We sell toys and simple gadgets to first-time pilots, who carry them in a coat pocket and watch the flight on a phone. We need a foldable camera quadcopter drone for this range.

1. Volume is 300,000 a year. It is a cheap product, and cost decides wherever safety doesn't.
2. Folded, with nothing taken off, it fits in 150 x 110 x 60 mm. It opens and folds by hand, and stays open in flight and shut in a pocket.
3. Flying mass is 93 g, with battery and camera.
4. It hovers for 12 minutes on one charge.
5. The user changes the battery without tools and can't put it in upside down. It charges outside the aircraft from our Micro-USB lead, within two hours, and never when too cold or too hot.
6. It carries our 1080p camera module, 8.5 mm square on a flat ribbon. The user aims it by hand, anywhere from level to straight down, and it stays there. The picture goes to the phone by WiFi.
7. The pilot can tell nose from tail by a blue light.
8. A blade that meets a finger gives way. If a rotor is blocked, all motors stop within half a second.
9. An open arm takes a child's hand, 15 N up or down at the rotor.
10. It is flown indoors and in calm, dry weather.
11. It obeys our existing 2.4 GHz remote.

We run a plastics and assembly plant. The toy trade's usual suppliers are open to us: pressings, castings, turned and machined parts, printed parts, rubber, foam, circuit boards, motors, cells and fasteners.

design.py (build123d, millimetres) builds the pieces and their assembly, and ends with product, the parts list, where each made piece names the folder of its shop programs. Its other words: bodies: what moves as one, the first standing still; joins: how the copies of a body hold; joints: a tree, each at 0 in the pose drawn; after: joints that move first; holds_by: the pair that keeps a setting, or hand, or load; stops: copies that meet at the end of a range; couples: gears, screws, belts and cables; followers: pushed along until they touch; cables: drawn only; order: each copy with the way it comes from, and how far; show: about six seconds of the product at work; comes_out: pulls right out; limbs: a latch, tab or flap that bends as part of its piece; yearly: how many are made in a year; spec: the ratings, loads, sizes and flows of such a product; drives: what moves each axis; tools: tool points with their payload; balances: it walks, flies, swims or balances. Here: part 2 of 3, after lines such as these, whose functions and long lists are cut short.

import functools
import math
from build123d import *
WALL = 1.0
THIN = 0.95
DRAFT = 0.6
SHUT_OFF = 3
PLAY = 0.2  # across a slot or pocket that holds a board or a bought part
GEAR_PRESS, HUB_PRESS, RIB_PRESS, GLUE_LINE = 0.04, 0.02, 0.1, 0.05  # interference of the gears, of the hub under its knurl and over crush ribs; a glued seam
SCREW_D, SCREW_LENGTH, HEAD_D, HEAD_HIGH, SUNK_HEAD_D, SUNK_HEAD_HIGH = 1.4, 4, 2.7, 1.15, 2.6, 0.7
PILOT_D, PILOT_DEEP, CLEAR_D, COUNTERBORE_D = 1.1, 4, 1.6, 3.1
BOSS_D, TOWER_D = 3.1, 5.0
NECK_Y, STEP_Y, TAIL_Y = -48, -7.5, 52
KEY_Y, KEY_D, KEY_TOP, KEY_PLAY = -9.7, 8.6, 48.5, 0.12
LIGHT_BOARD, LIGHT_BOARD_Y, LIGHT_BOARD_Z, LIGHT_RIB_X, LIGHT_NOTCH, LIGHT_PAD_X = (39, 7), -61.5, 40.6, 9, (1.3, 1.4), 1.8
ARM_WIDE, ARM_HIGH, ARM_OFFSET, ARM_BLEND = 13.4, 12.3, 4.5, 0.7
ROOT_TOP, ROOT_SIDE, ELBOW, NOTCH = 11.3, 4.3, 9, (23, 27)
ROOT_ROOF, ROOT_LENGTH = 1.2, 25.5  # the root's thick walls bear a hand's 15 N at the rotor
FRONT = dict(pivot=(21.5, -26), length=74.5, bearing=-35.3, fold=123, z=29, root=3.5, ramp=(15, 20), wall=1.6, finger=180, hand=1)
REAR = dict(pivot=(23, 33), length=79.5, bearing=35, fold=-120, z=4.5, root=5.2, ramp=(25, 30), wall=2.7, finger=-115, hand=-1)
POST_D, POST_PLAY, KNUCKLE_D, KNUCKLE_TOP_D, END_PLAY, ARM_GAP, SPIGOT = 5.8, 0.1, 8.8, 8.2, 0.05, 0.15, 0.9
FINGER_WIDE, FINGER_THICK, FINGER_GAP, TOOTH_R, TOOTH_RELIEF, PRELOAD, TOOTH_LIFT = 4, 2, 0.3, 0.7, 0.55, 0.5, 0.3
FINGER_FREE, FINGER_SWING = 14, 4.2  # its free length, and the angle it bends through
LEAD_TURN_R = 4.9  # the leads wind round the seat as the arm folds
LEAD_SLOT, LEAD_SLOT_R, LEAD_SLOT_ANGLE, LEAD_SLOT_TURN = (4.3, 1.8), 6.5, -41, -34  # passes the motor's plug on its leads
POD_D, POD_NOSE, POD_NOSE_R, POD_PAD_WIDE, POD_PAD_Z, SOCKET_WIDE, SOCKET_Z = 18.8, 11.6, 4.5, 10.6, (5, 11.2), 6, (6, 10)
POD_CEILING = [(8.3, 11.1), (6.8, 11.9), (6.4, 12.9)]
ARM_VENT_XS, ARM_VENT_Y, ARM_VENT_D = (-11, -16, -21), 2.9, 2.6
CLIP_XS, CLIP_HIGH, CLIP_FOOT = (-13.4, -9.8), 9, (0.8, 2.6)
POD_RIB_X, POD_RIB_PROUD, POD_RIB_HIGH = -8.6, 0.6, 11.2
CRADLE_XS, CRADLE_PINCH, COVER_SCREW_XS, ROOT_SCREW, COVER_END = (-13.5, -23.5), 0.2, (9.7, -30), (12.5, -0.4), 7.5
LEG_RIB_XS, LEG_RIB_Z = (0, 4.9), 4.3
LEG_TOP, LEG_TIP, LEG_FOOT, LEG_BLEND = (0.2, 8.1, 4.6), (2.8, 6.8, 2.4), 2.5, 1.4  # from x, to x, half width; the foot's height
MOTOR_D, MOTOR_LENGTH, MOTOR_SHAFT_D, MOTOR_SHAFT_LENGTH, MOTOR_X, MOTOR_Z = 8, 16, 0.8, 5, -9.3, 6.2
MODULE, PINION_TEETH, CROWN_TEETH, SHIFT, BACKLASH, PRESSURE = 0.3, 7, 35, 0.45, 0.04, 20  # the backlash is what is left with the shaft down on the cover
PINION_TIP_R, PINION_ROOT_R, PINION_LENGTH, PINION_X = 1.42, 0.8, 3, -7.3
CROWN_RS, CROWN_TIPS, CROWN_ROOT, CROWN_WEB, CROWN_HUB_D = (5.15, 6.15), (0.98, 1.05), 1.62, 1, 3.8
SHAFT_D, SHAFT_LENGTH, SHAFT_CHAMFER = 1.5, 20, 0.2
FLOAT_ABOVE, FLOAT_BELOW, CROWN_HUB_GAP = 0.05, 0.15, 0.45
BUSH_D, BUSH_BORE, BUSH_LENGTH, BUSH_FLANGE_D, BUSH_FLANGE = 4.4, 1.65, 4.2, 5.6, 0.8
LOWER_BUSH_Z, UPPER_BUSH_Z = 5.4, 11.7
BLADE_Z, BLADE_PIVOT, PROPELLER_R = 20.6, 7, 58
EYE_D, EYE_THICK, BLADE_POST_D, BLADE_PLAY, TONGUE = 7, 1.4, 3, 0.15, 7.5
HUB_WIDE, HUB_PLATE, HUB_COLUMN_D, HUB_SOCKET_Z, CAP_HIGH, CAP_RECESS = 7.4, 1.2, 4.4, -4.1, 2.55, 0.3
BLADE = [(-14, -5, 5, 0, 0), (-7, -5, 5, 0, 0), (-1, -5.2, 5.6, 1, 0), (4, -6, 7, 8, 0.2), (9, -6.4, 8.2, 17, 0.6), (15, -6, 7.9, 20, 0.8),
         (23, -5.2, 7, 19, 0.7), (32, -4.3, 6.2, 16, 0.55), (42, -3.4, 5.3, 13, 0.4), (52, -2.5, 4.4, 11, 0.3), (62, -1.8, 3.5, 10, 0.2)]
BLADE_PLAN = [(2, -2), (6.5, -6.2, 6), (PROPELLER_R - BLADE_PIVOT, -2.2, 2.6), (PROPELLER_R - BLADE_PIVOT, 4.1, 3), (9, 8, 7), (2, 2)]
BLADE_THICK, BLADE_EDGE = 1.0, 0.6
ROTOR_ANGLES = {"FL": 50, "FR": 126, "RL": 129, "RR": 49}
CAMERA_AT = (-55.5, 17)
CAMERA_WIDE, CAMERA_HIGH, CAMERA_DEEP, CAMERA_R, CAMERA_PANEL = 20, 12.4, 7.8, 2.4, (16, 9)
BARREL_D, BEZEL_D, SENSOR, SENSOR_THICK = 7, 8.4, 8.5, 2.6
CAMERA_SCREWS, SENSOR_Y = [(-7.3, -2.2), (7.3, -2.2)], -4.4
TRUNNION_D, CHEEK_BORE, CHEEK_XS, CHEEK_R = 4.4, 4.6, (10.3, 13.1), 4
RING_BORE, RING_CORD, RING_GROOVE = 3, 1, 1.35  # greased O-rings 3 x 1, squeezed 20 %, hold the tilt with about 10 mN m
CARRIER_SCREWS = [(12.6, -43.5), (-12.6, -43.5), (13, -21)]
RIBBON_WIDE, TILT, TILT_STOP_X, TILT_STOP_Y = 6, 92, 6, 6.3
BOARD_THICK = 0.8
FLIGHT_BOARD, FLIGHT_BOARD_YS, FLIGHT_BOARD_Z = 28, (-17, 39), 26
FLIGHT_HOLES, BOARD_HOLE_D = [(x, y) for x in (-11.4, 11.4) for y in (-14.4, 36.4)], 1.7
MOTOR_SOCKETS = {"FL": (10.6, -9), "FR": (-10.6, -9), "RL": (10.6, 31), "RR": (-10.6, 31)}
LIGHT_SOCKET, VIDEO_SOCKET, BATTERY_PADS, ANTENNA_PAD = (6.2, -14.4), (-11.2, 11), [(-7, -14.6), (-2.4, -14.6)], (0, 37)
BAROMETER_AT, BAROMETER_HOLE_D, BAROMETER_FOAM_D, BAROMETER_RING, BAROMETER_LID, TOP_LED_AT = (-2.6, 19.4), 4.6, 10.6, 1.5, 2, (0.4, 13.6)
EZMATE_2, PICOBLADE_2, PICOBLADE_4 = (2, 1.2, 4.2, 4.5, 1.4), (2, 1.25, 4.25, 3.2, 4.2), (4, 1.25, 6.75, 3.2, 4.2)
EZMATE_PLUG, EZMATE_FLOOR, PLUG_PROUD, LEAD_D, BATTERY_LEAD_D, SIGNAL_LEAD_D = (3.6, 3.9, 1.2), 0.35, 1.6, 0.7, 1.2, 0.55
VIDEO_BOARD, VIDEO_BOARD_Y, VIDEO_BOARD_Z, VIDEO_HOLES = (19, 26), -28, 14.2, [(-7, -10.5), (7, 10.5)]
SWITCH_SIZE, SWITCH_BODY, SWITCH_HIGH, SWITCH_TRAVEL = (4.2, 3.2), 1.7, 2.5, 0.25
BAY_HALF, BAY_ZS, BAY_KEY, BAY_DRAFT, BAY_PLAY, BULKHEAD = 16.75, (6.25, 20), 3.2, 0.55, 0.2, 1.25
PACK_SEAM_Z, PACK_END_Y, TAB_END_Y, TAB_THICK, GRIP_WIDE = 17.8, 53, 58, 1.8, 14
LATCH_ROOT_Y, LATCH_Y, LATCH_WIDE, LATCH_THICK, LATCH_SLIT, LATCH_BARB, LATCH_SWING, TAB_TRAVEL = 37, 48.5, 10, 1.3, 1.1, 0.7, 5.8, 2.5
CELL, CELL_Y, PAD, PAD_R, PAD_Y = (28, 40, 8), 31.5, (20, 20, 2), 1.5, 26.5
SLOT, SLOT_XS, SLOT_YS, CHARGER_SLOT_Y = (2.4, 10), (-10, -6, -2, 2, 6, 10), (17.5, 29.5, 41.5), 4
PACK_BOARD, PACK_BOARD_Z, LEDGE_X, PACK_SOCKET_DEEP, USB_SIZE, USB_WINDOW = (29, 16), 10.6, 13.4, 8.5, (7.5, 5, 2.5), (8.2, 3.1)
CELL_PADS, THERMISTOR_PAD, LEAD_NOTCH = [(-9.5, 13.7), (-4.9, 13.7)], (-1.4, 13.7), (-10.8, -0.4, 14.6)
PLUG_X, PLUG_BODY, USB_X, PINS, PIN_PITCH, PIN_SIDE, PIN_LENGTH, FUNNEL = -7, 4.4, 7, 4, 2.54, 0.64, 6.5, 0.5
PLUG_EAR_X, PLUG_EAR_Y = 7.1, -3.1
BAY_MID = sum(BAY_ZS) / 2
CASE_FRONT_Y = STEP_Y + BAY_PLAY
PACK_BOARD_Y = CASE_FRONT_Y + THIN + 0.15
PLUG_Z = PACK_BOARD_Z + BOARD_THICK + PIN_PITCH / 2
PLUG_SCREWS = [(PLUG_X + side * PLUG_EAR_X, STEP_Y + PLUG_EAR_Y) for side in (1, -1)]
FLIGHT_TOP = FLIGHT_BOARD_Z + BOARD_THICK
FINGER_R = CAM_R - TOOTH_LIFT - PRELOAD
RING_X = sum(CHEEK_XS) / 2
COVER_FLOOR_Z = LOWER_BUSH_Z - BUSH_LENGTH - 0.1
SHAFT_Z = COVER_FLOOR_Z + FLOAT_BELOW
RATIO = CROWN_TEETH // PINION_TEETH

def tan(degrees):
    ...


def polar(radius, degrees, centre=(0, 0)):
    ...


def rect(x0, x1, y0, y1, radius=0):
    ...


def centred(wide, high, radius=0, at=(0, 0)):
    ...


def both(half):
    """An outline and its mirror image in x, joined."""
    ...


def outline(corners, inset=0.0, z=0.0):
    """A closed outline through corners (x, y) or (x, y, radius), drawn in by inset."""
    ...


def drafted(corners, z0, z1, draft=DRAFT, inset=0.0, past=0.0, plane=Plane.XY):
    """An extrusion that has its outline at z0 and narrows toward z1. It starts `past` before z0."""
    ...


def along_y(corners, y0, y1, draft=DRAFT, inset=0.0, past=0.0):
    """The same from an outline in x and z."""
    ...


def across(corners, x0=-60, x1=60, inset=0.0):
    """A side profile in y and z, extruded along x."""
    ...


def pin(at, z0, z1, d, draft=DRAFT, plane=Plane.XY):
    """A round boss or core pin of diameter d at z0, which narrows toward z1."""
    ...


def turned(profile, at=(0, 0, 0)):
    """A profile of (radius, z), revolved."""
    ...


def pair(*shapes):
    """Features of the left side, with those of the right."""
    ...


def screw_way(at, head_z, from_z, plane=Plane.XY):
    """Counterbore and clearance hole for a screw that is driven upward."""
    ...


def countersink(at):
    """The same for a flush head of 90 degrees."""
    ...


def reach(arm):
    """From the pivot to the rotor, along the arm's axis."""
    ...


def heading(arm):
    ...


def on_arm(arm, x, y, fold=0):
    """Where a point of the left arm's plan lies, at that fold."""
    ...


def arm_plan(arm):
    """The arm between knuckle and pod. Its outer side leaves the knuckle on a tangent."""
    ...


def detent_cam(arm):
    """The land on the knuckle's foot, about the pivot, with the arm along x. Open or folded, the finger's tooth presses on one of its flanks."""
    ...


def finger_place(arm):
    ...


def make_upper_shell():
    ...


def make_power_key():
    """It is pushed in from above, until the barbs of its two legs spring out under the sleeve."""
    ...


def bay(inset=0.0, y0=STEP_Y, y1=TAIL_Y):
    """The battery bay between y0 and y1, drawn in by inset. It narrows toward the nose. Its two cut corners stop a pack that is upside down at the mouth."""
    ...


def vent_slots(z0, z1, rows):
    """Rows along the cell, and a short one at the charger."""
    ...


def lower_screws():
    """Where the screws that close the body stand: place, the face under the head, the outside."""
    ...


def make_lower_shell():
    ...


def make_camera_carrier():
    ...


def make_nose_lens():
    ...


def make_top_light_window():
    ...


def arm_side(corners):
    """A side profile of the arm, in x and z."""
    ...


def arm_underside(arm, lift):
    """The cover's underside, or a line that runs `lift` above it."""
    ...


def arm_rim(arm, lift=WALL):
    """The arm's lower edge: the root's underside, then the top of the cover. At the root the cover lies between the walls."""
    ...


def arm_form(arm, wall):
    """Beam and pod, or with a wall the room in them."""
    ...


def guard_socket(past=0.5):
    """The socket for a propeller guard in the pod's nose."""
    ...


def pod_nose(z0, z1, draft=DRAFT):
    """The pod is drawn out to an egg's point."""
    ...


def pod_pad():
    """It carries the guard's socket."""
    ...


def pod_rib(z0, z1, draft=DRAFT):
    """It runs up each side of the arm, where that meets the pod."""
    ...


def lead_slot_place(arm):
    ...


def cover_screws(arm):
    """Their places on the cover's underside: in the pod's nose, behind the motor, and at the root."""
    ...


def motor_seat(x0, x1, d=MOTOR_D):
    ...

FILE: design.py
def build_arm(arm, hand):
    pivot, inner, roof = (-reach(arm), ARM_OFFSET), ARM_WIDE / 2 - 0.6, ARM_HIGH - 0.5
    with BuildPart() as ribs:
        for x in CRADLE_XS:
            add(drafted(centred(THIN, 2 * inner, 0, (x, 0)), MOTOR_Z - 1.5, roof, -DRAFT))
        # The cradles pinch the motor's can
        throat = centred(MOTOR_LENGTH, MOTOR_D - CRADLE_PINCH, 0, (MOTOR_X - MOTOR_LENGTH / 2, 0))
        add([motor_seat(MOTOR_X, MOTOR_X - MOTOR_LENGTH) & drafted(throat, MOTOR_Z, roof), drafted(throat, MOTOR_Z, 0, -10)], mode=Mode.SUBTRACT)
        for x in (MOTOR_X + 0.05 + THIN / 2, MOTOR_X - MOTOR_LENGTH - 0.05 - THIN / 2):
            add(drafted(centred(THIN, 3, 0, (x, 0)), MOTOR_Z + 2.2, roof - 0.1, -DRAFT))
    with BuildPart() as part:
        add(arm_form(arm, 0))
        add([pod_nose(0, POD_PAD_Z[1]), pod_pad(), pod_rib(0, POD_RIB_HIGH)])
        add([drafted(arm_plan(arm), 0, ROOT_TOP - ROOT_ROOF, DRAFT, arm["wall"], past=2), arm_form(arm, THIN) & drafted(rect(pivot[0] + ROOT_LENGTH, 20, -20, 20), -3, 20, 10)], mode=Mode.SUBTRACT)
        add([turned([(0, arm["root"]), (KNUCKLE_D / 2, arm["root"]), (KNUCKLE_TOP_D / 2, ROOT_TOP), (0, ROOT_TOP)], pivot), Pos(*pivot) * detent_cam(arm)])
        add(pin(pivot, arm["root"], ROOT_TOP - 0.5, KNUCKLE_D + 0.1, -DRAFT) & drafted(arm_plan(arm), 0, ROOT_TOP, DRAFT, arm["wall"] / 2))  # inside the arm it has the core's draft
        add(drafted(centred(3, 3.4, 0.8, (COVER_SCREW_XS[0] - 0.05, 0)), 0, SOCKET_Z[0], 0))
        add(ribs.part)
        add([pin((x, y), z + WALL, top, BOSS_D - 0.1, -DRAFT) for (x, y, z), top in zip(cover_screws(arm)[1:], (roof, ROOT_TOP - 0.5))])
        add(drafted(rect(pivot[0] + ROOT_SCREW[0] - 0.8, pivot[0] + ROOT_SCREW[0] + 0.8, 0.5, ROOT_SIDE - 1), arm["root"] + WALL, ROOT_TOP - 0.5, -DRAFT))  # ties the boss to the wall
        add(pin((0, 0), UPPER_BUSH_Z + BUSH_FLANGE, POD_CEILING[-1][1] + 0.3, BUSH_D + 2.2, 0))
        add(arm_side([*arm_rim(arm), (30, -5), (pivot[0] - 25, -5)]), mode=Mode.SUBTRACT)
        # The knuckle is a closed ring, and its bore has the post's own draft
        add([pin(pivot, arm["root"], ROOT_TOP + 1, POST_D + 2 * POST_PLAY), pin(pivot, arm["root"], arm["root"] + 0.3, POST_D + 2 * POST_PLAY + 0.4, 40)], mode=Mode.SUBTRACT)
        add([pin((0, 0), 11, 16, BUSH_D, 0), lead_slot_place(arm) * drafted(centred(*LEAD_SLOT, 0.4), ROOT_TOP, 0, -DRAFT, past=1), guard_socket()], mode=Mode.SUBTRACT)
        add([pin((x, y), ARM_HIGH - THIN - 0.01, 14, ARM_VENT_D, 0) for x in ARM_VENT_XS for y in (-ARM_VENT_Y, ARM_VENT_Y)], mode=Mode.SUBTRACT)
        add([pin((x, y), z, z + WALL + PILOT_DEEP - 0.3, PILOT_D, 0) for x, y, z in cover_screws(arm)], mode=Mode.SUBTRACT)
        if hand < 0:
            mirror(about=Plane.XZ, mode=Mode.REPLACE)
    return part.part


def leg_section(z):
    """From x, to x and half width of the leg at that height."""
    return [a + (b - a) * -z / FRONT["z"] for a, b in zip(LEG_TOP, LEG_TIP)]


def leg_form(wall, z0, z1):
    """The leg between two heights, or with a wall the room in it."""
    sections = []
    for z in (z0, z1):
        x0, x1, half = leg_section(z)
        side = [(x0 - 3 * wall, half - 0.8 * wall), (x1 - wall, half - wall - 0.3, 1.6 - wall)]
        sections.append(outline([*side, *[(x, -y, *r) for x, y, *r in side[::-1]]], 0, z))
    return Solid.make_loft(sections, ruled=True)


def leg_channel():
    """The leg is a channel, open toward the body."""
    foot = LEG_FOOT - FRONT["z"]
    return leg_form(1.1, 0, -FRONT["z"]) & arm_side([(-4, -0.8), (10, -1.1), (10, foot + 0.15), (-4, foot - 0.15)])


def build_cover(arm, hand):
    x, half = -reach(arm), ARM_WIDE / 2
    plate = [(x + COVER_END, arm["root"]), *arm_underside(arm, 0), *arm_underside(arm, WALL)[::-1], (x + COVER_END, arm["root"] + WALL)]
    with BuildPart() as saddles:
        for at in CRADLE_XS:
            add(drafted(centred(WALL, MOTOR_D - 1.6, 0, (at, 0)), 0.5, MOTOR_Z - 2.4))
        add(motor_seat(MOTOR_X, MOTOR_X - MOTOR_LENGTH), mode=Mode.SUBTRACT)
    with BuildPart() as cover:
        add([drafted(arm_plan(arm), -1, 10, 0), pin((0, 0), -1, 10, POD_D, 0), pod_nose(-1, 10, 0), pod_rib(-1, 10, 0)])
        add(drafted(rect(CLIP_XS[0] - CLIP_FOOT[0], CLIP_XS[1] + CLIP_FOOT[0], -half - WALL - 0.3, half + WALL + 0.3), -1, 10, 0))
        add(arm_side(plate), mode=Mode.INTERSECT)
        add(drafted(rect(x, x + arm["ramp"][0] + 3, -10, 10), arm["root"], 10, 0).cut(drafted(arm_plan(arm), 0, 11, 0, arm["wall"] + PLAY)), mode=Mode.SUBTRACT)
        for side in (1, -1):  # tabs that steady the arm's walls: they have no hooks
            for wider, thicker, high in ((0, 0, CLIP_HIGH), (CLIP_FOOT[0], 0.3, CLIP_FOOT[1])):
                add(drafted(rect(CLIP_XS[0] - wider, CLIP_XS[1] + wider, side * (half + 0.02), side * (half + WALL + thicker)), WALL, high))
        # A spigot centres the lower bush in the pod
        spigot = POD_D / 2 - THIN - 0.1
        add(turned([(spigot - THIN, 0.5), (spigot, 0.5), (spigot, WALL + 0.6), (spigot - 0.3, WALL + 0.9), (spigot - THIN, WALL + 0.9)]).cut(drafted(centred(30, 5), 0, 5, 0)))
        add([pin((0, 0), 0.5, LOWER_BUSH_Z - BUSH_FLANGE, BUSH_D + 2.1), saddles.part])
        if arm is FRONT:
            add([drafted(centred(WALL, POD_D, 0, (at, 0)), 0.5, LEG_RIB_Z) & pin((0, 0), 0, LEG_RIB_Z, 2 * spigot - 0.8, 5) for at in LEG_RIB_XS])  # carry the leg's load to the pod's wall
            add(leg_form(0, 0.3, -arm["z"]))
            fillet(cover.faces().sort_by(Axis.Z)[0].edges(), LEG_BLEND)
            add(leg_channel(), mode=Mode.SUBTRACT)
        add([pin((0, 0), COVER_FLOOR_Z, 6, BUSH_D, 0), *[countersink(at) for at in cover_screws(arm)]], mode=Mode.SUBTRACT)
        if hand < 0:
            mirror(about=Plane.XZ, mode=Mode.REPLACE)
    return cover.part


def make_front_left_arm():
    return build_arm(FRONT, 1)


def make_front_right_arm():
    return build_arm(FRONT, -1)


def make_rear_left_arm():
    return build_arm(REAR, -1)


def make_rear_right_arm():
    return build_arm(REAR, 1)


def make_front_left_cover():
    return build_cover(FRONT, 1)


def make_front_right_cover():
    return build_cover(FRONT, -1)


def make_rear_left_cover():
    return build_cover(REAR, -1)


def make_rear_right_cover():
    return build_cover(REAR, 1)


# ---------------------------------------------------------------- rotor drive

BASE_R = MODULE * PINION_TEETH / 2 * math.cos(math.radians(PRESSURE))


def pinion_half_angle(radius):
    """Half the angle that a pinion tooth takes at that radius, in radians."""
    involute = lambda a: math.tan(a) - a
    return (math.pi / 2 + 2 * SHIFT * tan(PRESSURE)) / PINION_TEETH + involute(math.radians(PRESSURE)) - involute(math.acos(min(BASE_R / radius, 1)))


def make_pinion():
    flank = [BASE_R + (PINION_TIP_R - BASE_R) * f for f in (0, 0.2, 0.55, 1)]
    with BuildPart() as pinion:
        with BuildSketch():
            with BuildLine():
                for k in range(PINION_TEETH):
                    at = lambda r, side, k=k: polar(r, 90 + 360 * k / PINION_TEETH + side * math.degrees(pinion_half_angle(r)))
                    Polyline(at(PINION_ROOT_R, 1, k - 1), at(PINION_ROOT_R, -1), at(BASE_R, -1))
                    Spline(*[at(r, -1) for r in flank])
                    Line(at(PINION_TIP_R, -1), at(PINION_TIP_R, 1))
                    Spline(*[at(r, 1) for r in flank])
                    Line(at(BASE_R, 1), at(PINION_ROOT_R, 1))
            make_face()
            Circle((MOTOR_SHAFT_D - GEAR_PRESS) / 2, mode=Mode.SUBTRACT)
        extrude(amount=PINION_LENGTH)
    return pinion.part


def crown_tooth(radius, tip):
    """A crown tooth's section at that radius: the rack that the pinion meshes with there, thinned for the gear's float. z is from the pinion's axis."""
    rolling = radius / RATIO
    flank = math.tan(math.acos(BASE_R / rolling))
    thick = 2 * math.pi * radius / CROWN_TEETH - 2 * rolling * pinion_half_angle(rolling) - BACKLASH
    half = lambda z: thick / 2 + (z - FLOAT_BELOW - rolling) * flank
    return Plane.YZ * outline(both([(half(tip), tip), (half(CROWN_ROOT), CROWN_ROOT)]), 0, radius)


def make_crown_gear():
    low, high = LOWER_BUSH_Z + CROWN_HUB_GAP - MOTOR_Z, UPPER_BUSH_Z - FLOAT_ABOVE - MOTOR_Z
    bore, hub, rim, web = (SHAFT_D - GEAR_PRESS) / 2, CROWN_HUB_D / 2, CROWN_RS[1] + 0.15, CROWN_ROOT + CROWN_WEB
    tooth = Solid.make_loft([crown_tooth(*section) for section in zip(CROWN_RS, CROWN_TIPS)], ruled=True)
    with BuildPart() as gear:
        add(turned([(bore + 0.3, low), (hub - 0.04, low), (hub, CROWN_ROOT), (rim, CROWN_ROOT), (rim, web), (hub, web), (hub - 0.05, high), (bore, high), (bore, low + 0.3)]))
        with PolarLocations(0, CROWN_TEETH):
            add(tooth)
        with PolarLocations(3.5, 6):
            Cylinder(1, 10, mode=Mode.SUBTRACT)
    return gear.part


def make_rotor_shaft():
    """It is knurled where the gear and the hub sit."""
    with BuildPart() as shaft:
        Cylinder(SHAFT_D / 2, SHAFT_LENGTH, align=(Align.CENTER, Align.CENTER, Align.MIN))
        chamfer(shaft.edges().filter_by(GeomType.CIRCLE), SHAFT_CHAMFER)
    return shaft.part


def make_bush():
    """Six crush ribs centre it in its seat. The gear keeps it in."""
    bore, seat, rib = BUSH_BORE / 2, (BUSH_D - RIB_PRESS) / 2, (BUSH_D + RIB_PRESS) / 2
    with BuildPart() as bush:
        with BuildSketch(Plane.XZ):
            Polygon((bore + 0.3, 0), (BUSH_FLANGE_D / 2, 0), (BUSH_FLANGE_D / 2, BUSH_FLANGE), (seat, BUSH_FLANGE), (seat, BUSH_LENGTH - 0.7), (seat - 0.3, BUSH_LENGTH),
                    (bore, BUSH_LENGTH), (bore, 0.3), align=None)
        revolve(axis=Axis.Z)
        ring = turned([(seat - 0.3, BUSH_FLANGE), (rib, BUSH_FLANGE), (rib, BUSH_LENGTH - 1.3), (seat - 0.1, BUSH_LENGTH - 0.7), (seat - 0.3, BUSH_LENGTH - 0.7)])
        with PolarLocations(0, 6):
            add(ring & drafted(rect(0, BUSH_D, -0.35, 0.35), 0, BUSH_LENGTH))
    return bush.part


def make_motor():
    with BuildPart() as motor:
        Cylinder(MOTOR_D / 2, MOTOR_LENGTH, align=(Align.CENTER, Align.CENTER, Align.MAX))
        fillet(motor.edges().filter_by(GeomType.CIRCLE), 0.3)
        add([pin((0, 0), 1, -2, MOTOR_SHAFT_D + 0.04, 0), pin((0, 0), -1, 3 - MOTOR_LENGTH, MOTOR_D - 1, 0)], mode=Mode.SUBTRACT)
    return motor.part


def make_motor_shaft():
    with BuildPart() as shaft:
        add(pin((0, 0), MOTOR_SHAFT_LENGTH, -2, MOTOR_SHAFT_D, 0))
        add(pin((0, 0), -1.05, 3.05 - MOTOR_LENGTH, MOTOR_D - 1.4, 0))  # the coil
    return shaft.part


# ---------------------------------------------------------------- propeller

HUB_FACE = EYE_THICK / 2 + BLADE_PLAY


def make_hub():
    with BuildPart() as hub:
        with BuildSketch(Plane.XY.offset(-HUB_FACE)):
            SlotCenterToCenter(2 * BLADE_PIVOT, HUB_WIDE - 0.4)
        extrude(amount=-HUB_PLATE)
        add([pin((0, 0), -HUB_FACE, HUB_SOCKET_Z, HUB_COLUMN_D + 0.4, 3), pin((0, 0), -HUB_FACE, HUB_FACE, HUB_COLUMN_D)])
        add([pin((x, 0), -HUB_FACE, HUB_FACE + CAP_RECESS, BLADE_POST_D, 0) for x in (-BLADE_PIVOT, BLADE_PIVOT)])
        add([pin((x, 0), -5, 5, PILOT_D, 0) for x in (-BLADE_PIVOT, BLADE_PIVOT)], mode=Mode.SUBTRACT)
        bore = (SHAFT_D - HUB_PRESS) / 2
        add(turned([(0, HUB_SOCKET_Z), (bore + 0.3, HUB_SOCKET_Z), (bore, HUB_SOCKET_Z + 0.3), (bore, 2), (0, 2)]), mode=Mode.SUBTRACT)
    return hub.part


def make_hub_cap():
    top, floor = HUB_FACE + CAP_HIGH, HUB_FACE + CAP_RECESS + WALL
    with BuildPart() as cap:
        with BuildSketch(Plane.XY.offset(HUB_FACE)):
            SlotCenterToCenter(2 * BLADE_PIVOT, HUB_WIDE)
        extrude(amount=CAP_HIGH, taper=2)
        fillet(cap.faces().sort_by(Axis.Z)[-1].edges(), 0.4)
        with BuildSketch(Plane.XY.offset(top)):
            Circle(1.2)
            with GridLocations(2 * BLADE_PIVOT, 1, 2, 1):
                Circle(COUNTERBORE_D / 2)
            with GridLocations(6.4, 3.2, 2, 2):
                RectangleRounded(2.9, 2.1, 0.4)
        extrude(amount=floor - top, mode=Mode.SUBTRACT)
        for x in (-BLADE_PIVOT, BLADE_PIVOT):
            add([pin((x, 0), 0, 5, CLEAR_D, 0), pin((x, 0), 0, HUB_FACE + CAP_RECESS, BLADE_POST_D + 0.15, 0)], mode=Mode.SUBTRACT)
    return cap.part


def camber_line(row):
    """Leading edge, middle and trailing edge of a blade's section, as (y, z)."""
    _, lead, trail, pitch, camber = row
    middle = (lead + trail) / 2
    return [(y, -y * tan(pitch) - camber * ((y - middle) / (trail - middle)) ** 2) for y in (lead, middle, trail)]


def build_blade(hand):
    sections = []
    for row in BLADE:
        upper, lower = ([Vector(row[0], y, z + side * t / 2) for (y, z), t in zip(camber_line(row), (BLADE_EDGE + 0.1, BLADE_THICK, BLADE_EDGE))] for side in (1, -1))
        sections.append(Wire([Edge.make_three_point_arc(*upper), Edge.make_line(upper[2], lower[2]), Edge.make_three_point_arc(*lower[::-1]), Edge.make_line(lower[0], upper[0])]))
    with BuildPart() as blade:
        add(Solid.make_loft(sections))
        add(drafted(BLADE_PLAN, -8, 8, 0), mode=Mode.INTERSECT)
        with BuildSketch():
            Circle(EYE_D / 2)
            with Locations((TONGUE / 2 - 0.5, 0)):
                Ellipse(TONGUE / 2 + 0.5, EYE_D / 2 - 0.5)
        extrude(amount=EYE_THICK / 2, both=True)
        Cylinder(BLADE_POST_D / 2 + BLADE_PLAY, 5, mode=Mode.SUBTRACT)
        if hand < 0:
            mirror(about=Plane.XZ, mode=Mode.REPLACE)
    return blade.part


def make_blade_a():
    """For the rotors that turn clockwise, seen from above."""
    return build_blade(1)


def make_blade_b():
    return build_blade(-1)


# ---------------------------------------------------------------- camera, about its tilt axis

def half_trunnions(side):
    with BuildPart() as half:
        add(pair(pin((0, 0), CAMERA_WIDE / 2 - 0.6, CHEEK_XS[1] + 0.2, TRUNNION_D, 0, Plane.YZ)))
        groove = [pin((0, 0), RING_X - RING_GROOVE / 2, RING_X + RING_GROOVE / 2, d, 0, Plane.YZ) for d in (CHEEK_BORE, RING_BORE)]
        add(pair(groove[0].cut(groove[1])), mode=Mode.SUBTRACT)
        split(bisect_by=Plane.XZ, keep=Keep.TOP if side < 0 else Keep.BOTTOM)
    return half.part


def camera_plan():
    return centred(CAMERA_WIDE, CAMERA_HIGH, CAMERA_R)


def make_camera_front():
    face = -CAMERA_DEEP
    with BuildPart() as front:
        add(along_y(camera_plan(), 0, face, 2))
        fillet(front.faces().sort_by(Axis.Y)[0].edges(), 0.6)
        add(along_y(camera_plan(), 0, face + WALL + 0.4, 2, WALL, past=1), mode=Mode.SUBTRACT)
        add(along_y(centred(*CAMERA_PANEL, 1.2), face, face + 0.4, 5, past=0.5), mode=Mode.SUBTRACT)
        add([pin((0, 0), -face - 0.6, -face, BEZEL_D, 5, Plane.XZ), half_trunnions(-1)])
        add([pin(at, 0, -face - 1, BOSS_D + 0.3, -DRAFT, Plane.XZ) for at in CAMERA_SCREWS])
        add(pair(along_y(rect(BARREL_D / 2 + PLAY, SENSOR / 2 + 2, -2, 1), SENSOR_Y + 2, face + 1, -DRAFT)))
        add(along_y(centred(SENSOR + PLAY, SENSOR + PLAY), SENSOR_Y, 1, 0), mode=Mode.SUBTRACT)
        add([pin((0, 0), 0, 10, BARREL_D + PLAY, 0, Plane.XZ), *[pin(at, -1, PILOT_DEEP + 1, PILOT_D, 0, Plane.XZ) for at in CAMERA_SCREWS]], mode=Mode.SUBTRACT)
    return front.part


def camera_back_form(wall):
    with BuildPart() as form:
        add(along_y(camera_plan(), 0, 8, 2, wall, past=wall))
        add(pin((-0.3, 0), -15, 15, CAMERA_HIGH + 0.3 - 2 * wall, 0, Plane.YZ), mode=Mode.INTERSECT)
    return form.part.solid()


def make_camera_back():
    with BuildPart() as back:
        add(camera_back_form(0))
        add(camera_back_form(WALL), mode=Mode.SUBTRACT)
        add([pin(at, 0, -8, TOWER_D, -DRAFT, Plane.XZ) & camera_back_form(WALL / 2) for at in CAMERA_SCREWS])
        add(along_y(centred(5, 1.2, 0, (0, -2)), SENSOR_Y + SENSOR_THICK + 0.05, 8, -DRAFT) & along_y(camera_plan(), -5, 0.5, 0).fuse(camera_back_form(WALL / 2)))  # backs the sensor
        add([half_trunnions(1), *pair(along_y(rect(TILT_STOP_X - 0.8, TILT_STOP_X + 0.8, 0, 1.1), TILT_STOP_Y - 0.8, TILT_STOP_Y + 0.8, 0))])
        add(along_y(centred(RIBBON_WIDE + 1, 1.2, 0, (0, 0.6)), 3, 9, 0), mode=Mode.SUBTRACT)
        for at in CAMERA_SCREWS:
            add(screw_way(at, -WALL, -9, Plane.XZ), mode=Mode.SUBTRACT)
    return back.part


def make_friction_ring():
    with BuildPart() as ring:
        Torus((RING_BORE + RING_CORD) / 2, RING_CORD / 2)
    return ring.part


def make_camera_module():
    with BuildPart() as module:
        add(along_y(centred(SENSOR, SENSOR), SENSOR_Y, SENSOR_Y + SENSOR_THICK, 0))
        add(pin((0, 0), -SENSOR_Y, CAMERA_DEEP - 0.7, BARREL_D, 0, Plane.XZ))
    return module.part


def make_camera_lens():
    with BuildPart() as lens:
        with BuildSketch(Plane.XY):
            with BuildLine():
                Polyline((0, -CAMERA_DEEP - 0.8), (0, -CAMERA_DEEP + 0.7), (BARREL_D / 2 - 0.3, -CAMERA_DEEP + 0.7), (BARREL_D / 2 - 0.3, -CAMERA_DEEP + 0.3))
                TangentArc((0, -CAMERA_DEEP - 0.8), (BARREL_D / 2 - 0.3, -CAMERA_DEEP + 0.3), tangent=(1, 0))
            make_face()
        revolve(axis=Axis.Y)
    return lens.part


# ---------------------------------------------------------------- battery

def pack_form(wall):
    """The pack's outside, or with a wall the room in it. Its ends are drafted away from the seam."""
    ends = lambda z: [(CASE_FRONT_Y + abs(z - PACK_SEAM_Z) * tan(DRAFT), z), (PACK_END_Y - abs(z - PACK_SEAM_Z) * tan(DRAFT), z)]
    (nose_low, tail_low), (nose, tail), (nose_high, tail_high) = ends(0), ends(PACK_SEAM_Z), ends(25)
    return bay(BAY_PLAY + wall, STEP_Y - 1, PACK_END_Y + 1) & across([nose_low, tail_low, tail, tail_high, nose_high, nose], inset=wall)


def pack_floor(y):
    """The height of the pack's underside."""
    return BAY_ZS[0] + BAY_PLAY + (TAIL_Y - y) * tan(BAY_DRAFT)


def pack_roof(y):
    return 2 * BAY_MID - pack_floor(y)


def notch(x0, x1, z0, z1, y0, y1, inset=0.0):
    """A gap from z0 up to z1 in a cross wall of the pack, or the tongue that closes it. Its sides lean so that the moulds shut on them."""
    lean = (z1 - z0) * tan(SHUT_OFF)
    return along_y([(x0 + inset, z0), (x1 - inset, z0), (x1 + lean - inset, z1), (x0 - lean + inset, z1)], y0, y1, 0)


def pack_windows():
    """From x, to x, sill and head of the windows for the power socket, the charge socket and the latch's tab, with the two faces of their wall."""
    socket, usb, tab = (PINS * PIN_PITCH + PLAY) / 2, USB_WINDOW[0] / 2, LATCH_WIDE / 2 + LATCH_SLIT
    nose, tail, sill = (CASE_FRONT_Y, CASE_FRONT_Y + THIN), (PACK_END_Y - THIN, PACK_END_Y), PACK_BOARD_Z + BOARD_THICK - 0.3
    return [(PLUG_X - socket, PLUG_X + socket, sill, PLUG_Z + (PIN_PITCH + PLAY) / 2, nose), (USB_X - usb, USB_X + usb, sill, sill + USB_WINDOW[1], nose),
            (-tab, tab, pack_floor(TAIL_Y) - 1, pack_floor(TAIL_Y) + THIN + TAB_TRAVEL, tail)]


def make_battery_case():
    """An open tray. A bulkhead parts the cell from the board and stops both."""
    half, bulkhead, under = LATCH_WIDE / 2, PACK_BOARD_Y + PACK_BOARD[1] + PLAY, lambda y, depth: (y, pack_floor(y) - depth)
    barb = [under(LATCH_Y - 3, -0.1), under(LATCH_Y - 0.6, BAY_PLAY + LATCH_BARB), under(LATCH_Y, BAY_PLAY + LATCH_BARB), under(LATCH_Y + 0.02, -0.1)]
    tongue = [under(LATCH_ROOT_Y - 2, 0), under(PACK_END_Y, 0), under(PACK_END_Y + 1, TAB_THICK - THIN), under(TAB_END_Y - 0.5, TAB_THICK - THIN),
              under(TAB_END_Y, 0), under(TAB_END_Y, -THIN), under(LATCH_Y + 2, -THIN), under(LATCH_Y, -LATCH_THICK), under(LATCH_ROOT_Y - 0.5, -LATCH_THICK), under(LATCH_ROOT_Y - 2, -THIN)]
    with BuildPart() as ribs:
        add(drafted(rect(-BAY_HALF, BAY_HALF, bulkhead, bulkhead + THIN), PACK_SEAM_Z, BAY_ZS[0], -DRAFT))
        add(notch(*LEAD_NOTCH, PACK_SEAM_Z + 1, bulkhead - 1, bulkhead + 2), mode=Mode.SUBTRACT)
        for y in (PACK_BOARD_Y + 2, bulkhead - 2.5):
            add(pair(drafted(rect(LEDGE_X - 1, BAY_HALF, y - THIN / 2, y + THIN / 2), PACK_BOARD_Z, BAY_ZS[0], -DRAFT)))  # the board lies on these
    with BuildPart() as case:
        add(pack_form(0))
        add([pack_form(THIN), drafted(centred(80, 160), PACK_SEAM_Z, 25, 0)], mode=Mode.SUBTRACT)
        add([rib & pack_form(THIN / 2) for rib in ribs.solids()])
        add([notch(x0, x1, sill, PACK_SEAM_Z + 1, y0 - 0.5, y1 + 0.5) for x0, x1, sill, _, (y0, y1) in pack_windows()], mode=Mode.SUBTRACT)
        add([*pair(drafted(rect(half, half + LATCH_SLIT, LATCH_ROOT_Y, PACK_END_Y + 1, 0.5), 4, 9, 0)), *vent_slots(4, 9, SLOT_YS[:2])], mode=Mode.SUBTRACT)
        # The latch: a tongue of the floor, with a barb under it and a thumb tab outside
        add([across(barb, 1 - half, half - 1), across(tongue, -half, half)])
    return case.part


def make_battery_cap():
    """The tray's lid. A finger on its grip and a thumb under the latch's tab pinch the pack free; the rib under the grip stops the tab."""
    board_top, roof = PACK_BOARD_Z + BOARD_THICK, lambda y, depth=0: (y, pack_roof(y) - depth)
    with BuildPart() as cap:
        add(pack_form(0))
        add([pack_form(THIN), drafted(centred(80, 160), PACK_SEAM_Z, 0, 0)], mode=Mode.SUBTRACT)
        for x0, x1, sill, head, (y0, y1) in pack_windows():
            add(notch(x0, x1, sill, PACK_SEAM_Z, y0 - 1, y1 + 1, PLAY / 2) & drafted(rect(-BAY_HALF, BAY_HALF, y0, y1), PACK_SEAM_Z, head, DRAFT))
        for y in (PACK_BOARD_Y + 2, PACK_BOARD_Y + PACK_BOARD[1] - 2.3):
            add(pair(drafted(centred(1.8, THIN, 0, (LEDGE_X, y)), board_top + 0.05, pack_roof(y) - THIN / 2, -DRAFT)))  # these hold the board down
        for y in (PACK_BOARD_Y + 7, LATCH_Y - 2):
            wall = BAY_HALF - BAY_PLAY - THIN - (TAIL_Y - y + 2) * tan(BAY_DRAFT)
            lip = [(wall - THIN, PACK_SEAM_Z - 1), (wall - 0.3, PACK_SEAM_Z - 1), (wall - 0.05, PACK_SEAM_Z - 0.5), (wall - 0.05, PACK_SEAM_Z), (wall + 0.3, PACK_SEAM_Z),
                   (wall + 0.3, pack_roof(y) - THIN / 2), (wall - THIN, pack_roof(y) - THIN / 2)]
            add(pair(along_y(lip, y - 2, y + 2, 0)))  # these centre it on the tray
        grip = across([roof(TAIL_Y), roof(TAB_END_Y), roof(TAB_END_Y, THIN), roof(TAIL_Y, THIN)])
        add(grip & drafted(rect(-GRIP_WIDE / 2, GRIP_WIDE / 2, TAIL_Y - 3, TAB_END_Y, 2), 0, 25, 0))
        add(drafted(rect(-THIN / 2, THIN / 2, PACK_END_Y - 0.5, TAB_END_Y - 1), pack_windows()[2][3], pack_roof(TAIL_Y) - THIN / 2, -DRAFT))
        add(vent_slots(PACK_SEAM_Z, 22, SLOT_YS), mode=Mode.SUBTRACT)
    return cap.part


def make_cell():
    with BuildPart() as cell:
        Box(*CELL)
        fillet(cell.edges().filter_by(Axis.Y), 2)
    return cell.part


def make_cell_pad():
    with BuildPart() as pad:
        with BuildSketch():
            RectangleRounded(*PAD[:2], PAD_R)
        extrude(amount=PAD[2])
    return pad.part


def build_screw(head):
    with BuildPart() as screw:
        with BuildSketch(Plane.XZ):
            Polygon((0, -SCREW_LENGTH), (0.15, -SCREW_LENGTH), (SCREW_D / 2, -SCREW_LENGTH + 1.1), *head, align=None)
        revolve(axis=Axis.Z)
        with Locations((0, 0, head[-1][1])):
            Box(1.4, 0.35, 1, mode=Mode.SUBTRACT)
            Box(0.35, 1.4, 1, mode=Mode.SUBTRACT)
    return screw.part


def make_screw():
    return build_screw([(SCREW_D / 2, 0), (HEAD_D / 2, 0), (HEAD_D / 2, 0.65), (0.95, HEAD_HIGH), (0, HEAD_HIGH)])


def make_arm_screw():
    return build_screw([(SCREW_D / 2, -SUNK_HEAD_HIGH), (SUNK_HEAD_D / 2, (SUNK_HEAD_D - SCREW_D) / 2 - SUNK_HEAD_HIGH), (SUNK_HEAD_D / 2, 0), (0, 0)])


# ---------------------------------------------------------------- boards and connectors

def make_flight_board():
    with BuildPart() as board:
        with BuildSketch():
            with Locations((0, sum(FLIGHT_BOARD_YS) / 2)):
                RectangleRounded(FLIGHT_BOARD, FLIGHT_BOARD_YS[1] - FLIGHT_BOARD_YS[0], 2)
            with Locations(*FLIGHT_HOLES):
                Circle(BOARD_HOLE_D / 2, mode=Mode.SUBTRACT)
        extrude(amount=BOARD_THICK)
    return board.part


def make_light_board():
    with BuildPart() as board:
        with BuildSketch():
            RectangleRounded(*LIGHT_BOARD, 1)
            with Locations((0, -LIGHT_BOARD[1] / 2)), GridLocations(2 * LIGHT_RIB_X, 1, 2, 1):
                SlotOverall(2 * LIGHT_NOTCH[1], LIGHT_NOTCH[0], rotation=90, mode=Mode.SUBTRACT)
        extrude(amount=BOARD_THICK)
    return board.part


def make_battery_board():
    with BuildPart() as board:
        with BuildSketch():
            RectangleRounded(*PACK_BOARD, 0.5, align=(Align.CENTER, Align.MIN))
        extrude(amount=BOARD_THICK)
    return board.part


def make_video_board():
    with BuildPart() as board:
        with BuildSketch():
            RectangleRounded(*VIDEO_BOARD, 1)
            with Locations(*VIDEO_HOLES):
                Circle(BOARD_HOLE_D / 2, mode=Mode.SUBTRACT)
        extrude(amount=BOARD_THICK)
        add([drafted(centred(8, 8, 0, (1.5, -6)), 0, -1, 0), drafted(centred(12, 11, 0, (-2, 6)), 0, -1.8, 0)])  # image processor, radio
        add(drafted(centred(RIBBON_WIDE + 2, 3, 0, (0, 1.8 - VIDEO_BOARD[1] / 2)), BOARD_THICK, BOARD_THICK + 1, 0))  # ribbon socket
    return board.part


def plug_shape(size, z0, z1, inset):
    """A plug's outline, with the rib that lets it in one way only."""
    _, _, long, wide, _ = size
    return [drafted(centred(long - 1, wide - 1.3), z0, z1, 0, inset), drafted(rect(-0.6, 0.6, 0, wide / 2), z0, z1, 0, inset)]


def build_socket(size):
    with BuildPart() as socket:
        Box(*size[2:], align=(Align.CENTER, Align.CENTER, Align.MIN))
        add(plug_shape(size, 1.2, size[4] + 1, 0), mode=Mode.SUBTRACT)
    return socket.part


def build_plug(size):
    with BuildPart() as plug:
        add(plug_shape(size, 1.2, size[4], -0.005))
        add(drafted(centred(size[2], size[3] - 1), size[4], size[4] + PLUG_PROUD, 0))
    return plug.part


def make_motor_socket():
    """The plug is pressed in from above. Its leads leave level with the board, toward -y."""
    _, pitch, long, wide, high = EZMATE_2
    with BuildPart() as socket:
        Box(long, wide, high, align=(Align.CENTER, Align.CENTER, Align.MIN))
        add([drafted(centred(*EZMATE_PLUG[:2]), EZMATE_FLOOR, high + 1, 0), drafted(rect(-pitch, pitch, -wide, 0), EZMATE_FLOOR, high + 1, 0)], mode=Mode.SUBTRACT)
    return socket.part


def make_motor_plug():
    _, pitch, _, wide, _ = EZMATE_2
    with BuildPart() as plug:
        add([drafted(plan, EZMATE_FLOOR, EZMATE_FLOOR + EZMATE_PLUG[2], 0, -0.005) for plan in (centred(*EZMATE_PLUG[:2]), rect(-pitch, pitch, -wide / 2, 0))])
    return plug.part


def make_light_socket():
    return build_socket(PICOBLADE_2)


def make_light_plug():
    return build_plug(PICOBLADE_2)


def make_video_socket():
    return build_socket(PICOBLADE_4)


def make_video_plug():
    return build_plug(PICOBLADE_4)


def make_power_switch():
    with BuildPart() as switch:
        Box(*SWITCH_SIZE, SWITCH_BODY, align=(Align.CENTER, Align.CENTER, Align.MIN))
        add([pin((0, 0), 0.6, SWITCH_BODY - 0.3, 2.7, 0), pin((0, 0), 1, 3, 2.1, 0)], mode=Mode.SUBTRACT)
    return switch.part


def make_switch_stem():
    with BuildPart() as stem:
        add([pin((0, 0), 0.6 + SWITCH_TRAVEL, SWITCH_BODY - 0.3, 2.6, 0), pin((0, 0), 1, SWITCH_HIGH, 2, 0)])
    return stem.part

def make_barometer_ring():
    """It stands round the sensor, so that no adhesive comes near its port."""
    with BuildPart() as ring:
        with BuildSketch():
            Circle(BAROMETER_FOAM_D / 2)
            Circle(BAROMETER_HOLE_D / 2, mode=Mode.SUBTRACT)
        extrude(amount=BAROMETER_RING)
    return ring.part


def make_barometer_foam():
    """Bare open-cell foam on the ring: it lets the air's pressure through, and keeps draught and light off."""
    with BuildPart() as foam:
        with BuildSketch():
            Circle(BAROMETER_FOAM_D / 2)
        extrude(amount=BAROMETER_LID)
    return foam.part


def pin_row(side, y0, y1, taper=0):
    return [along_y(centred(side, side, 0, ((k - (PINS - 1) / 2) * PIN_PITCH, 0)), y0, y1, taper) for k in range(PINS)]


def make_battery_plug():
    """Four pointed square pins at 2.54 pitch, two for each pole, and two ears. y = 0 is the bay's front wall."""
    with BuildPart() as plug:
        add(along_y(centred(PINS * PIN_PITCH, PIN_PITCH), -PLUG_BODY, 0, 0))
        add(along_y(centred(PINS * PIN_PITCH, 2 * PIN_PITCH), -PLUG_BODY, -BULKHEAD - 0.08, 0))
        add(drafted(rect(-PLUG_EAR_X - 1.7, PLUG_EAR_X + 1.7, PLUG_EAR_Y - 1.7, PLUG_EAR_Y + 1.7, 1), -WALL / 2, WALL / 2, 0))
        add([*pin_row(PIN_SIDE, 0, PIN_LENGTH - 0.5), *pin_row(PIN_SIDE, PIN_LENGTH - 0.5, PIN_LENGTH, 22)])
        add(pair(pin((PLUG_EAR_X, PLUG_EAR_Y), -WALL, WALL, CLEAR_D, 0)), mode=Mode.SUBTRACT)
    return plug.part


def make_pack_socket():
    """A funnel leads each pin in."""
    with BuildPart() as socket:
        add(along_y(centred(PINS * PIN_PITCH, PIN_PITCH), 0, PACK_SOCKET_DEEP, 0))
        add([*pin_row(PIN_SIDE + 0.02, -1, PIN_LENGTH), *pin_row(PIN_SIDE + 2 * FUNNEL, 0, 0.9, 30)], mode=Mode.SUBTRACT)
    return socket.part


def make_charge_socket():
    """Micro-USB B: the mouth is 6.9 x 1.85."""
    with BuildPart() as socket:
        add(along_y(centred(USB_SIZE[0], USB_SIZE[2], 0.6), -0.7, USB_SIZE[1] - 0.7, 0))
        add(along_y(centred(6.9, 1.85, 0.4), -1, 2.8, 0), mode=Mode.SUBTRACT)
        add(along_y(centred(5, 0.6, 0, (0, -0.3)), 0, 3, 0))
    return socket.part


# ---------------------------------------------------------------- places

CORNERS = {"FL": (FRONT, 1), "FR": (FRONT, -1), "RL": (REAR, 1), "RR": (REAR, -1)}
WORDS = {"FL": "front left", "FR": "front right", "RL": "rear left", "RR": "rear right"}
SPIN = {"FL": -1, "FR": 1, "RL": 1, "RR": -1}  # -1: clockwise from above
UPWARD = Rot(180, 0, 0)
ALONG_ARM = Location(Plane.YZ)
CAMERA_PLACE = Pos(0, *CAMERA_AT)


def arm_place(corner):
    arm, side = CORNERS[corner]
    x, y = on_arm(arm, 0, 0)
    return Location((side * x, y, arm["z"]), heading(arm) if side > 0 else 180 - heading(arm))


def in_arm(corner, x, y, z, point=True):
    """A point or a direction of the front left arm's plan, on that corner's arm."""
    arm, side = CORNERS[corner]
    place = arm_place(corner)
    at = (place * Pos(x, y * side * arm["hand"], z)).position - (Vector() if point else place.position)
    return [round(v, 3) for v in at]


def hub_place(corner):
    return Location(arm_place(corner).position + (0, 0, BLADE_Z), ROTOR_ANGLES[corner])


def blade_places(corner):
    return [hub_place(corner) * Rot(0, 0, turn) * Pos(BLADE_PIVOT, 0, 0) for turn in (0, 180)]


def socket_place(at, turn=0):
    return Location((*at, FLIGHT_TOP), turn)


def motor_socket_place(corner):
    return socket_place(MOTOR_SOCKETS[corner], 0 if CORNERS[corner][0] is FRONT else 180)


if __name__ == "__main__":
    blade_a, blade_b, hub, hub_cap, bush, screw = make_blade_a(), make_blade_b(), make_hub(), make_hub_cap(), make_bush(), make_screw()
    motor, motor_shaft, pinion, crown_gear, rotor_shaft = make_motor(), make_motor_shaft(), make_pinion(), make_crown_gear(), make_rotor_shaft()
    motor_socket, motor_plug, cell_pad, arm_screw, friction_ring = make_motor_socket(), make_motor_plug(), make_cell_pad(), make_arm_screw(), make_friction_ring()
    assembly = Compound(children=[
        Location() * make_lower_shell(),  # Lower shell-1
        Location() * make_upper_shell(),  # Upper shell-1
        Location() * make_camera_carrier(),  # Camera carrier-1
        Location() * make_nose_lens(),  # Nose lens-1
        Location() * make_top_light_window(),  # Top light window-1
        Pos(0, KEY_Y, KEY_TOP) * make_power_key(),  # Power key-1
        *[Pos(side * x, y, z) * UPWARD * screw for (x, y), z, _ in lower_screws() for side in (1, -1)],  # Shell screw
        *[Pos(*at, CAMERA_AT[1] - WALL) * UPWARD * screw for at in CARRIER_SCREWS],  # Carrier screw
        arm_place("FL") * make_front_left_arm(),  # Front left arm-1
        arm_place("FR") * make_front_right_arm(),  # Front right arm-1
        arm_place("RL") * make_rear_left_arm(),  # Rear left arm-1
        arm_place("RR") * make_rear_right_arm(),  # Rear right arm-1
        arm_place("FL") * make_front_left_cover(),  # Front left cover-1
        arm_place("FR") * make_front_right_cover(),  # Front right cover-1
        arm_place("RL") * make_rear_left_cover(),  # Rear left cover-1
        arm_place("RR") * make_rear_right_cover(),  # Rear right cover-1
        *[Pos(*in_arm(c, *at)) * UPWARD * arm_screw for c in CORNERS for at in cover_screws(CORNERS[c][0])],  # Arm screw
        *[arm_place(c) * place * bush for c in CORNERS for place in (Pos(0, 0, UPPER_BUSH_Z), Pos(0, 0, LOWER_BUSH_Z) * UPWARD)],  # Bush
        *[arm_place(c) * Pos(MOTOR_X, 0, MOTOR_Z) * ALONG_ARM * motor for c in CORNERS],  # Motor
        *[arm_place(c) * Pos(MOTOR_X, 0, MOTOR_Z) * ALONG_ARM * motor_shaft for c in CORNERS],  # Motor shaft
        *[arm_place(c) * Pos(PINION_X, 0, MOTOR_Z) * ALONG_ARM * pinion for c in CORNERS],  # Pinion
        *[arm_place(c) * Pos(0, 0, MOTOR_Z) * crown_gear for c in CORNERS],  # Crown gear
        *[arm_place(c) * Pos(0, 0, SHAFT_Z) * rotor_shaft for c in CORNERS],  # Rotor shaft
        *[hub_place(c) * hub for c in CORNERS],  # Propeller hub
        *[hub_place(c) * hub_cap for c in CORNERS],  # Hub cap
        *[place * Pos(0, 0, HUB_FACE + CAP_RECESS + WALL) * screw for c in CORNERS for place in blade_places(c)],  # Hub screw
        *[place * blade_a for c in ("FL", "RR") for place in blade_places(c)],  # Blade A
        *[place * blade_b for c in ("FR", "RL") for place in blade_places(c)],  # Blade B
        CAMERA_PLACE * make_camera_front(),  # Camera front-1
        CAMERA_PLACE * make_camera_back(),  # Camera back-1
        CAMERA_PLACE * make_camera_module(),  # Camera module-1
        CAMERA_PLACE * make_camera_lens(),  # Camera lens-1
        *[CAMERA_PLACE * Pos(x, WALL, z) * Rot(-90, 0, 0) * screw for x, z in CAMERA_SCREWS],  # Camera screw
        *[CAMERA_PLACE * Pos(x, 0, 0) * Rot(0, 90, 0) * friction_ring for x in (RING_X, -RING_X)],  # Friction ring
        Pos(0, VIDEO_BOARD_Y, VIDEO_BOARD_Z) * make_video_board(),  # Video board-1
        Pos(0, 0, FLIGHT_BOARD_Z) * make_flight_board(),  # Flight board-1
        *[Pos(*at, FLIGHT_TOP) * screw for at in FLIGHT_HOLES],  # Board screw
        *[Pos(x, VIDEO_BOARD_Y + y, VIDEO_BOARD_Z) * UPWARD * screw for x, y in VIDEO_HOLES],  # Board screw
        *[Pos(*at, PLUG_Z - WALL / 2) * UPWARD * screw for at in PLUG_SCREWS],  # Plug screw
        *[motor_socket_place(c) * motor_socket for c in CORNERS],  # Motor socket
        *[motor_socket_place(c) * motor_plug for c in CORNERS],  # Motor plug
        socket_place(LIGHT_SOCKET, 180) * make_light_socket(),  # Light socket-1
        socket_place(LIGHT_SOCKET, 180) * make_light_plug(),  # Light plug-1
        socket_place(VIDEO_SOCKET, 90) * make_video_socket(),  # Video socket-1
        socket_place(VIDEO_SOCKET, 90) * make_video_plug(),  # Video plug-1
        socket_place((0, KEY_Y)) * make_power_switch(),  # Power switch-1
        socket_place((0, KEY_Y)) * make_switch_stem(),  # Switch stem-1
        socket_place(BAROMETER_AT) * make_barometer_ring(),  # Barometer ring-1
        socket_place(BAROMETER_AT) * Pos(0, 0, BAROMETER_RING) * make_barometer_foam(),  # Barometer foam-1
        Pos(0, LIGHT_BOARD_Y, LIGHT_BOARD_Z) * Rot(90, 0, 0) * make_light_board(),  # Light board-1
        Pos(PLUG_X, STEP_Y, PLUG_Z) * make_battery_plug(),  # Battery plug-1
        Location() * make_battery_case(),  # Battery case-1
        Location() * make_battery_cap(),  # Battery cap-1
        Pos(0, CELL_Y, BAY_MID) * make_cell(),  # Cell-1
        *[Pos(0, PAD_Y, BAY_MID + z) * cell_pad for z in (CELL[2] / 2, -CELL[2] / 2 - PAD[2])],  # Cell pad
        Pos(0, PACK_BOARD_Y, PACK_BOARD_Z) * make_battery_board(),  # Battery board-1
        Pos(PLUG_X, PACK_BOARD_Y, PLUG_Z) * make_pack_socket(),  # Pack socket-1
        Pos(USB_X, PACK_BOARD_Y, PACK_BOARD_Z + BOARD_THICK + USB_SIZE[2] / 2) * make_charge_socket(),  # Charge socket-1
    ])


# ---------------------------------------------------------------- the product

UP, DOWN, AFT, FORE = [0, 0, 1], [0, 0, -1], [0, 1, 0], [0, -1, 0]
GREY, DARK, BLACK, BLUE, WHITE = "#5e6064 plastic", "#46484b plastic", "#26272a plastic", "#14a5ff plastic", "#f2f2ee plastic"
# How far each rotor and its two blades turn before the arm folds
STOWED = {"FL": (-8, -96, 90), "FR": (-4, -96, 90), "RL": (-13, 90, -96), "RR": (-15, 90, -96)}


def copies(piece, *numbers):
    return [f"{piece}-{n}" for n in numbers]


def made(name, material, finish, **more):
    return {name: {"folder": name.lower().replace(" ", "_"), "material": material, "finish": finish, **more}}


def bought(name, what, material, finish, grams):
    return {name: {"bought": what, "material": material, "finish": finish, "grams": grams}}


def put(what, way=None, travel=30):
    what = [what] if isinstance(what, str) else what
    return {"put": what, "from": way, "travel": travel} if way else {"put": what}


def cable(d, colour, *runs, first=None, last=None):
    """A lead through runs of (body, points). Between its ends it heads from the point before to the point after."""
    stops = [(body, Vector(p)) for body, points in runs for p in points]
    ways = [(stops[min(k + 1, len(stops) - 1)][1] - p).normalized() + (p - stops[k - 1][1]).normalized() if 0 < k < len(stops) - 1 else None for k, (_, p) in enumerate(stops)]
    ways[0], ways[-1] = Vector(first or stops[1][1] - stops[0][1]), Vector(last or stops[-1][1] - stops[-2][1])
    return {"d": d, "finish": f"{colour} plastic", "through": [[body, [round(v, 2) for v in p], [round(v, 3) for v in way.normalized()]] for (body, p), way in zip(stops, ways)]}


def motor_leads(corner):
    """Both leads of a motor: along the arm, up beside the knuckle, and to the plug in a loop that has the slack for the fold."""
    arm, side = CORNERS[corner]
    x, mid, (plug_x, plug_y) = -reach(arm), (arm["root"] + ROOT_TOP) / 2 - 0.4, MOTOR_SOCKETS[corner]
    (_, pitch, _, wide, _), plug_z, leads = EZMATE_2, FLIGHT_TOP + EZMATE_FLOOR + EZMATE_PLUG[2] / 2, []
    for s, colour in zip((1, -1), ("red", "blue") if SPIN[corner] < 0 else ("white", "black")):
        slot = [(lead_slot_place(arm) * Pos(out, 0.4 * s, z)).position for out, z in ((1.6, mid + 0.3), (-1.2, ROOT_TOP - 1.2), (-1.6, ROOT_TOP + 0.6))]
        wound = (*polar(LEAD_TURN_R, LEAD_SLOT_ANGLE - 35, (x, ARM_OFFSET)), ROOT_TOP + 2.3 + 0.4 * s)
        inside = [(MOTOR_X - MOTOR_LENGTH, 2.4 * s, MOTOR_Z), (COVER_SCREW_XS[1], 2.9 * s, MOTOR_Z), (x + 36, -2 + 0.5 * s, 7.5), (x + 20, -2.6 + 0.4 * s, mid), (x + ROOT_SCREW[0], -3 + 0.4 * s, mid), *slot, wound]
        lane = abs(plug_x) + SPIN[corner] * s * pitch / 2  # red or white goes to pin 1, the cell's plus
        if arm is FRONT:
            loop = [(18.2, -30.2, 42.8 + 0.4 * s), (14.5, -34, 43 + 0.4 * s), (11, -40, 42 + 0.4 * s), (6.5, -37, 40 + 0.4 * s), (lane, -24, 36), (lane, plug_y - 6.5, plug_z + 2.2)]
        else:
            loop = [(20, 37.6, 19.5 + 0.4 * s), (18.4, 41, 23.2 + 0.4 * s), (12.5, 45, 24.5 + 0.4 * s), (6, 45.5, 28 + 0.4 * s), (lane - 1.5, 43, 32), (lane, plug_y + 6.5, plug_z + 2)]
        loop = [(side * px, py, pz) for px, py, pz in [*loop, (lane, plug_y - arm["hand"] * wide / 2, plug_z)]]
        leads.append(cable(LEAD_D, colour, (f"{WORDS[corner]} arm", [in_arm(corner, *p) for p in inside]), ("body", loop), first=in_arm(corner, -1, 0, 0, False), last=[0, arm["hand"], 0]))
    return leads


def finger_limb(corner):
    """The detent's finger bends outward about its root."""
    arm, side = CORNERS[corner]
    seat_z, half = arm["z"] + arm["root"], FINGER_WIDE / 2 + 0.2
    root_z = seat_z + FINGER_GAP + FINGER_FREE

    def point(r, t, z):
        x, y, _ = (finger_place(arm) * Pos(r, t)).position
        return [round(side * x, 2), round(y, 2), z]

    room = [point(r, t, z) for r in (FINGER_R - 0.2, FINGER_R + FINGER_THICK + 0.2) for t in (-half, half) for z in (seat_z, root_z - 0.1)]
    outward = polar(1, arm["finger"])
    return {"name": f"{WORDS[corner]} detent", "of": "Upper shell-1", "box": [[*map(end, *room)] for end in (min, max)],
            "at": point(FINGER_R + FINGER_THICK / 2, 0, root_z), "axis": [outward[1], -side * outward[0], 0], "range": [0, FINGER_SWING]}
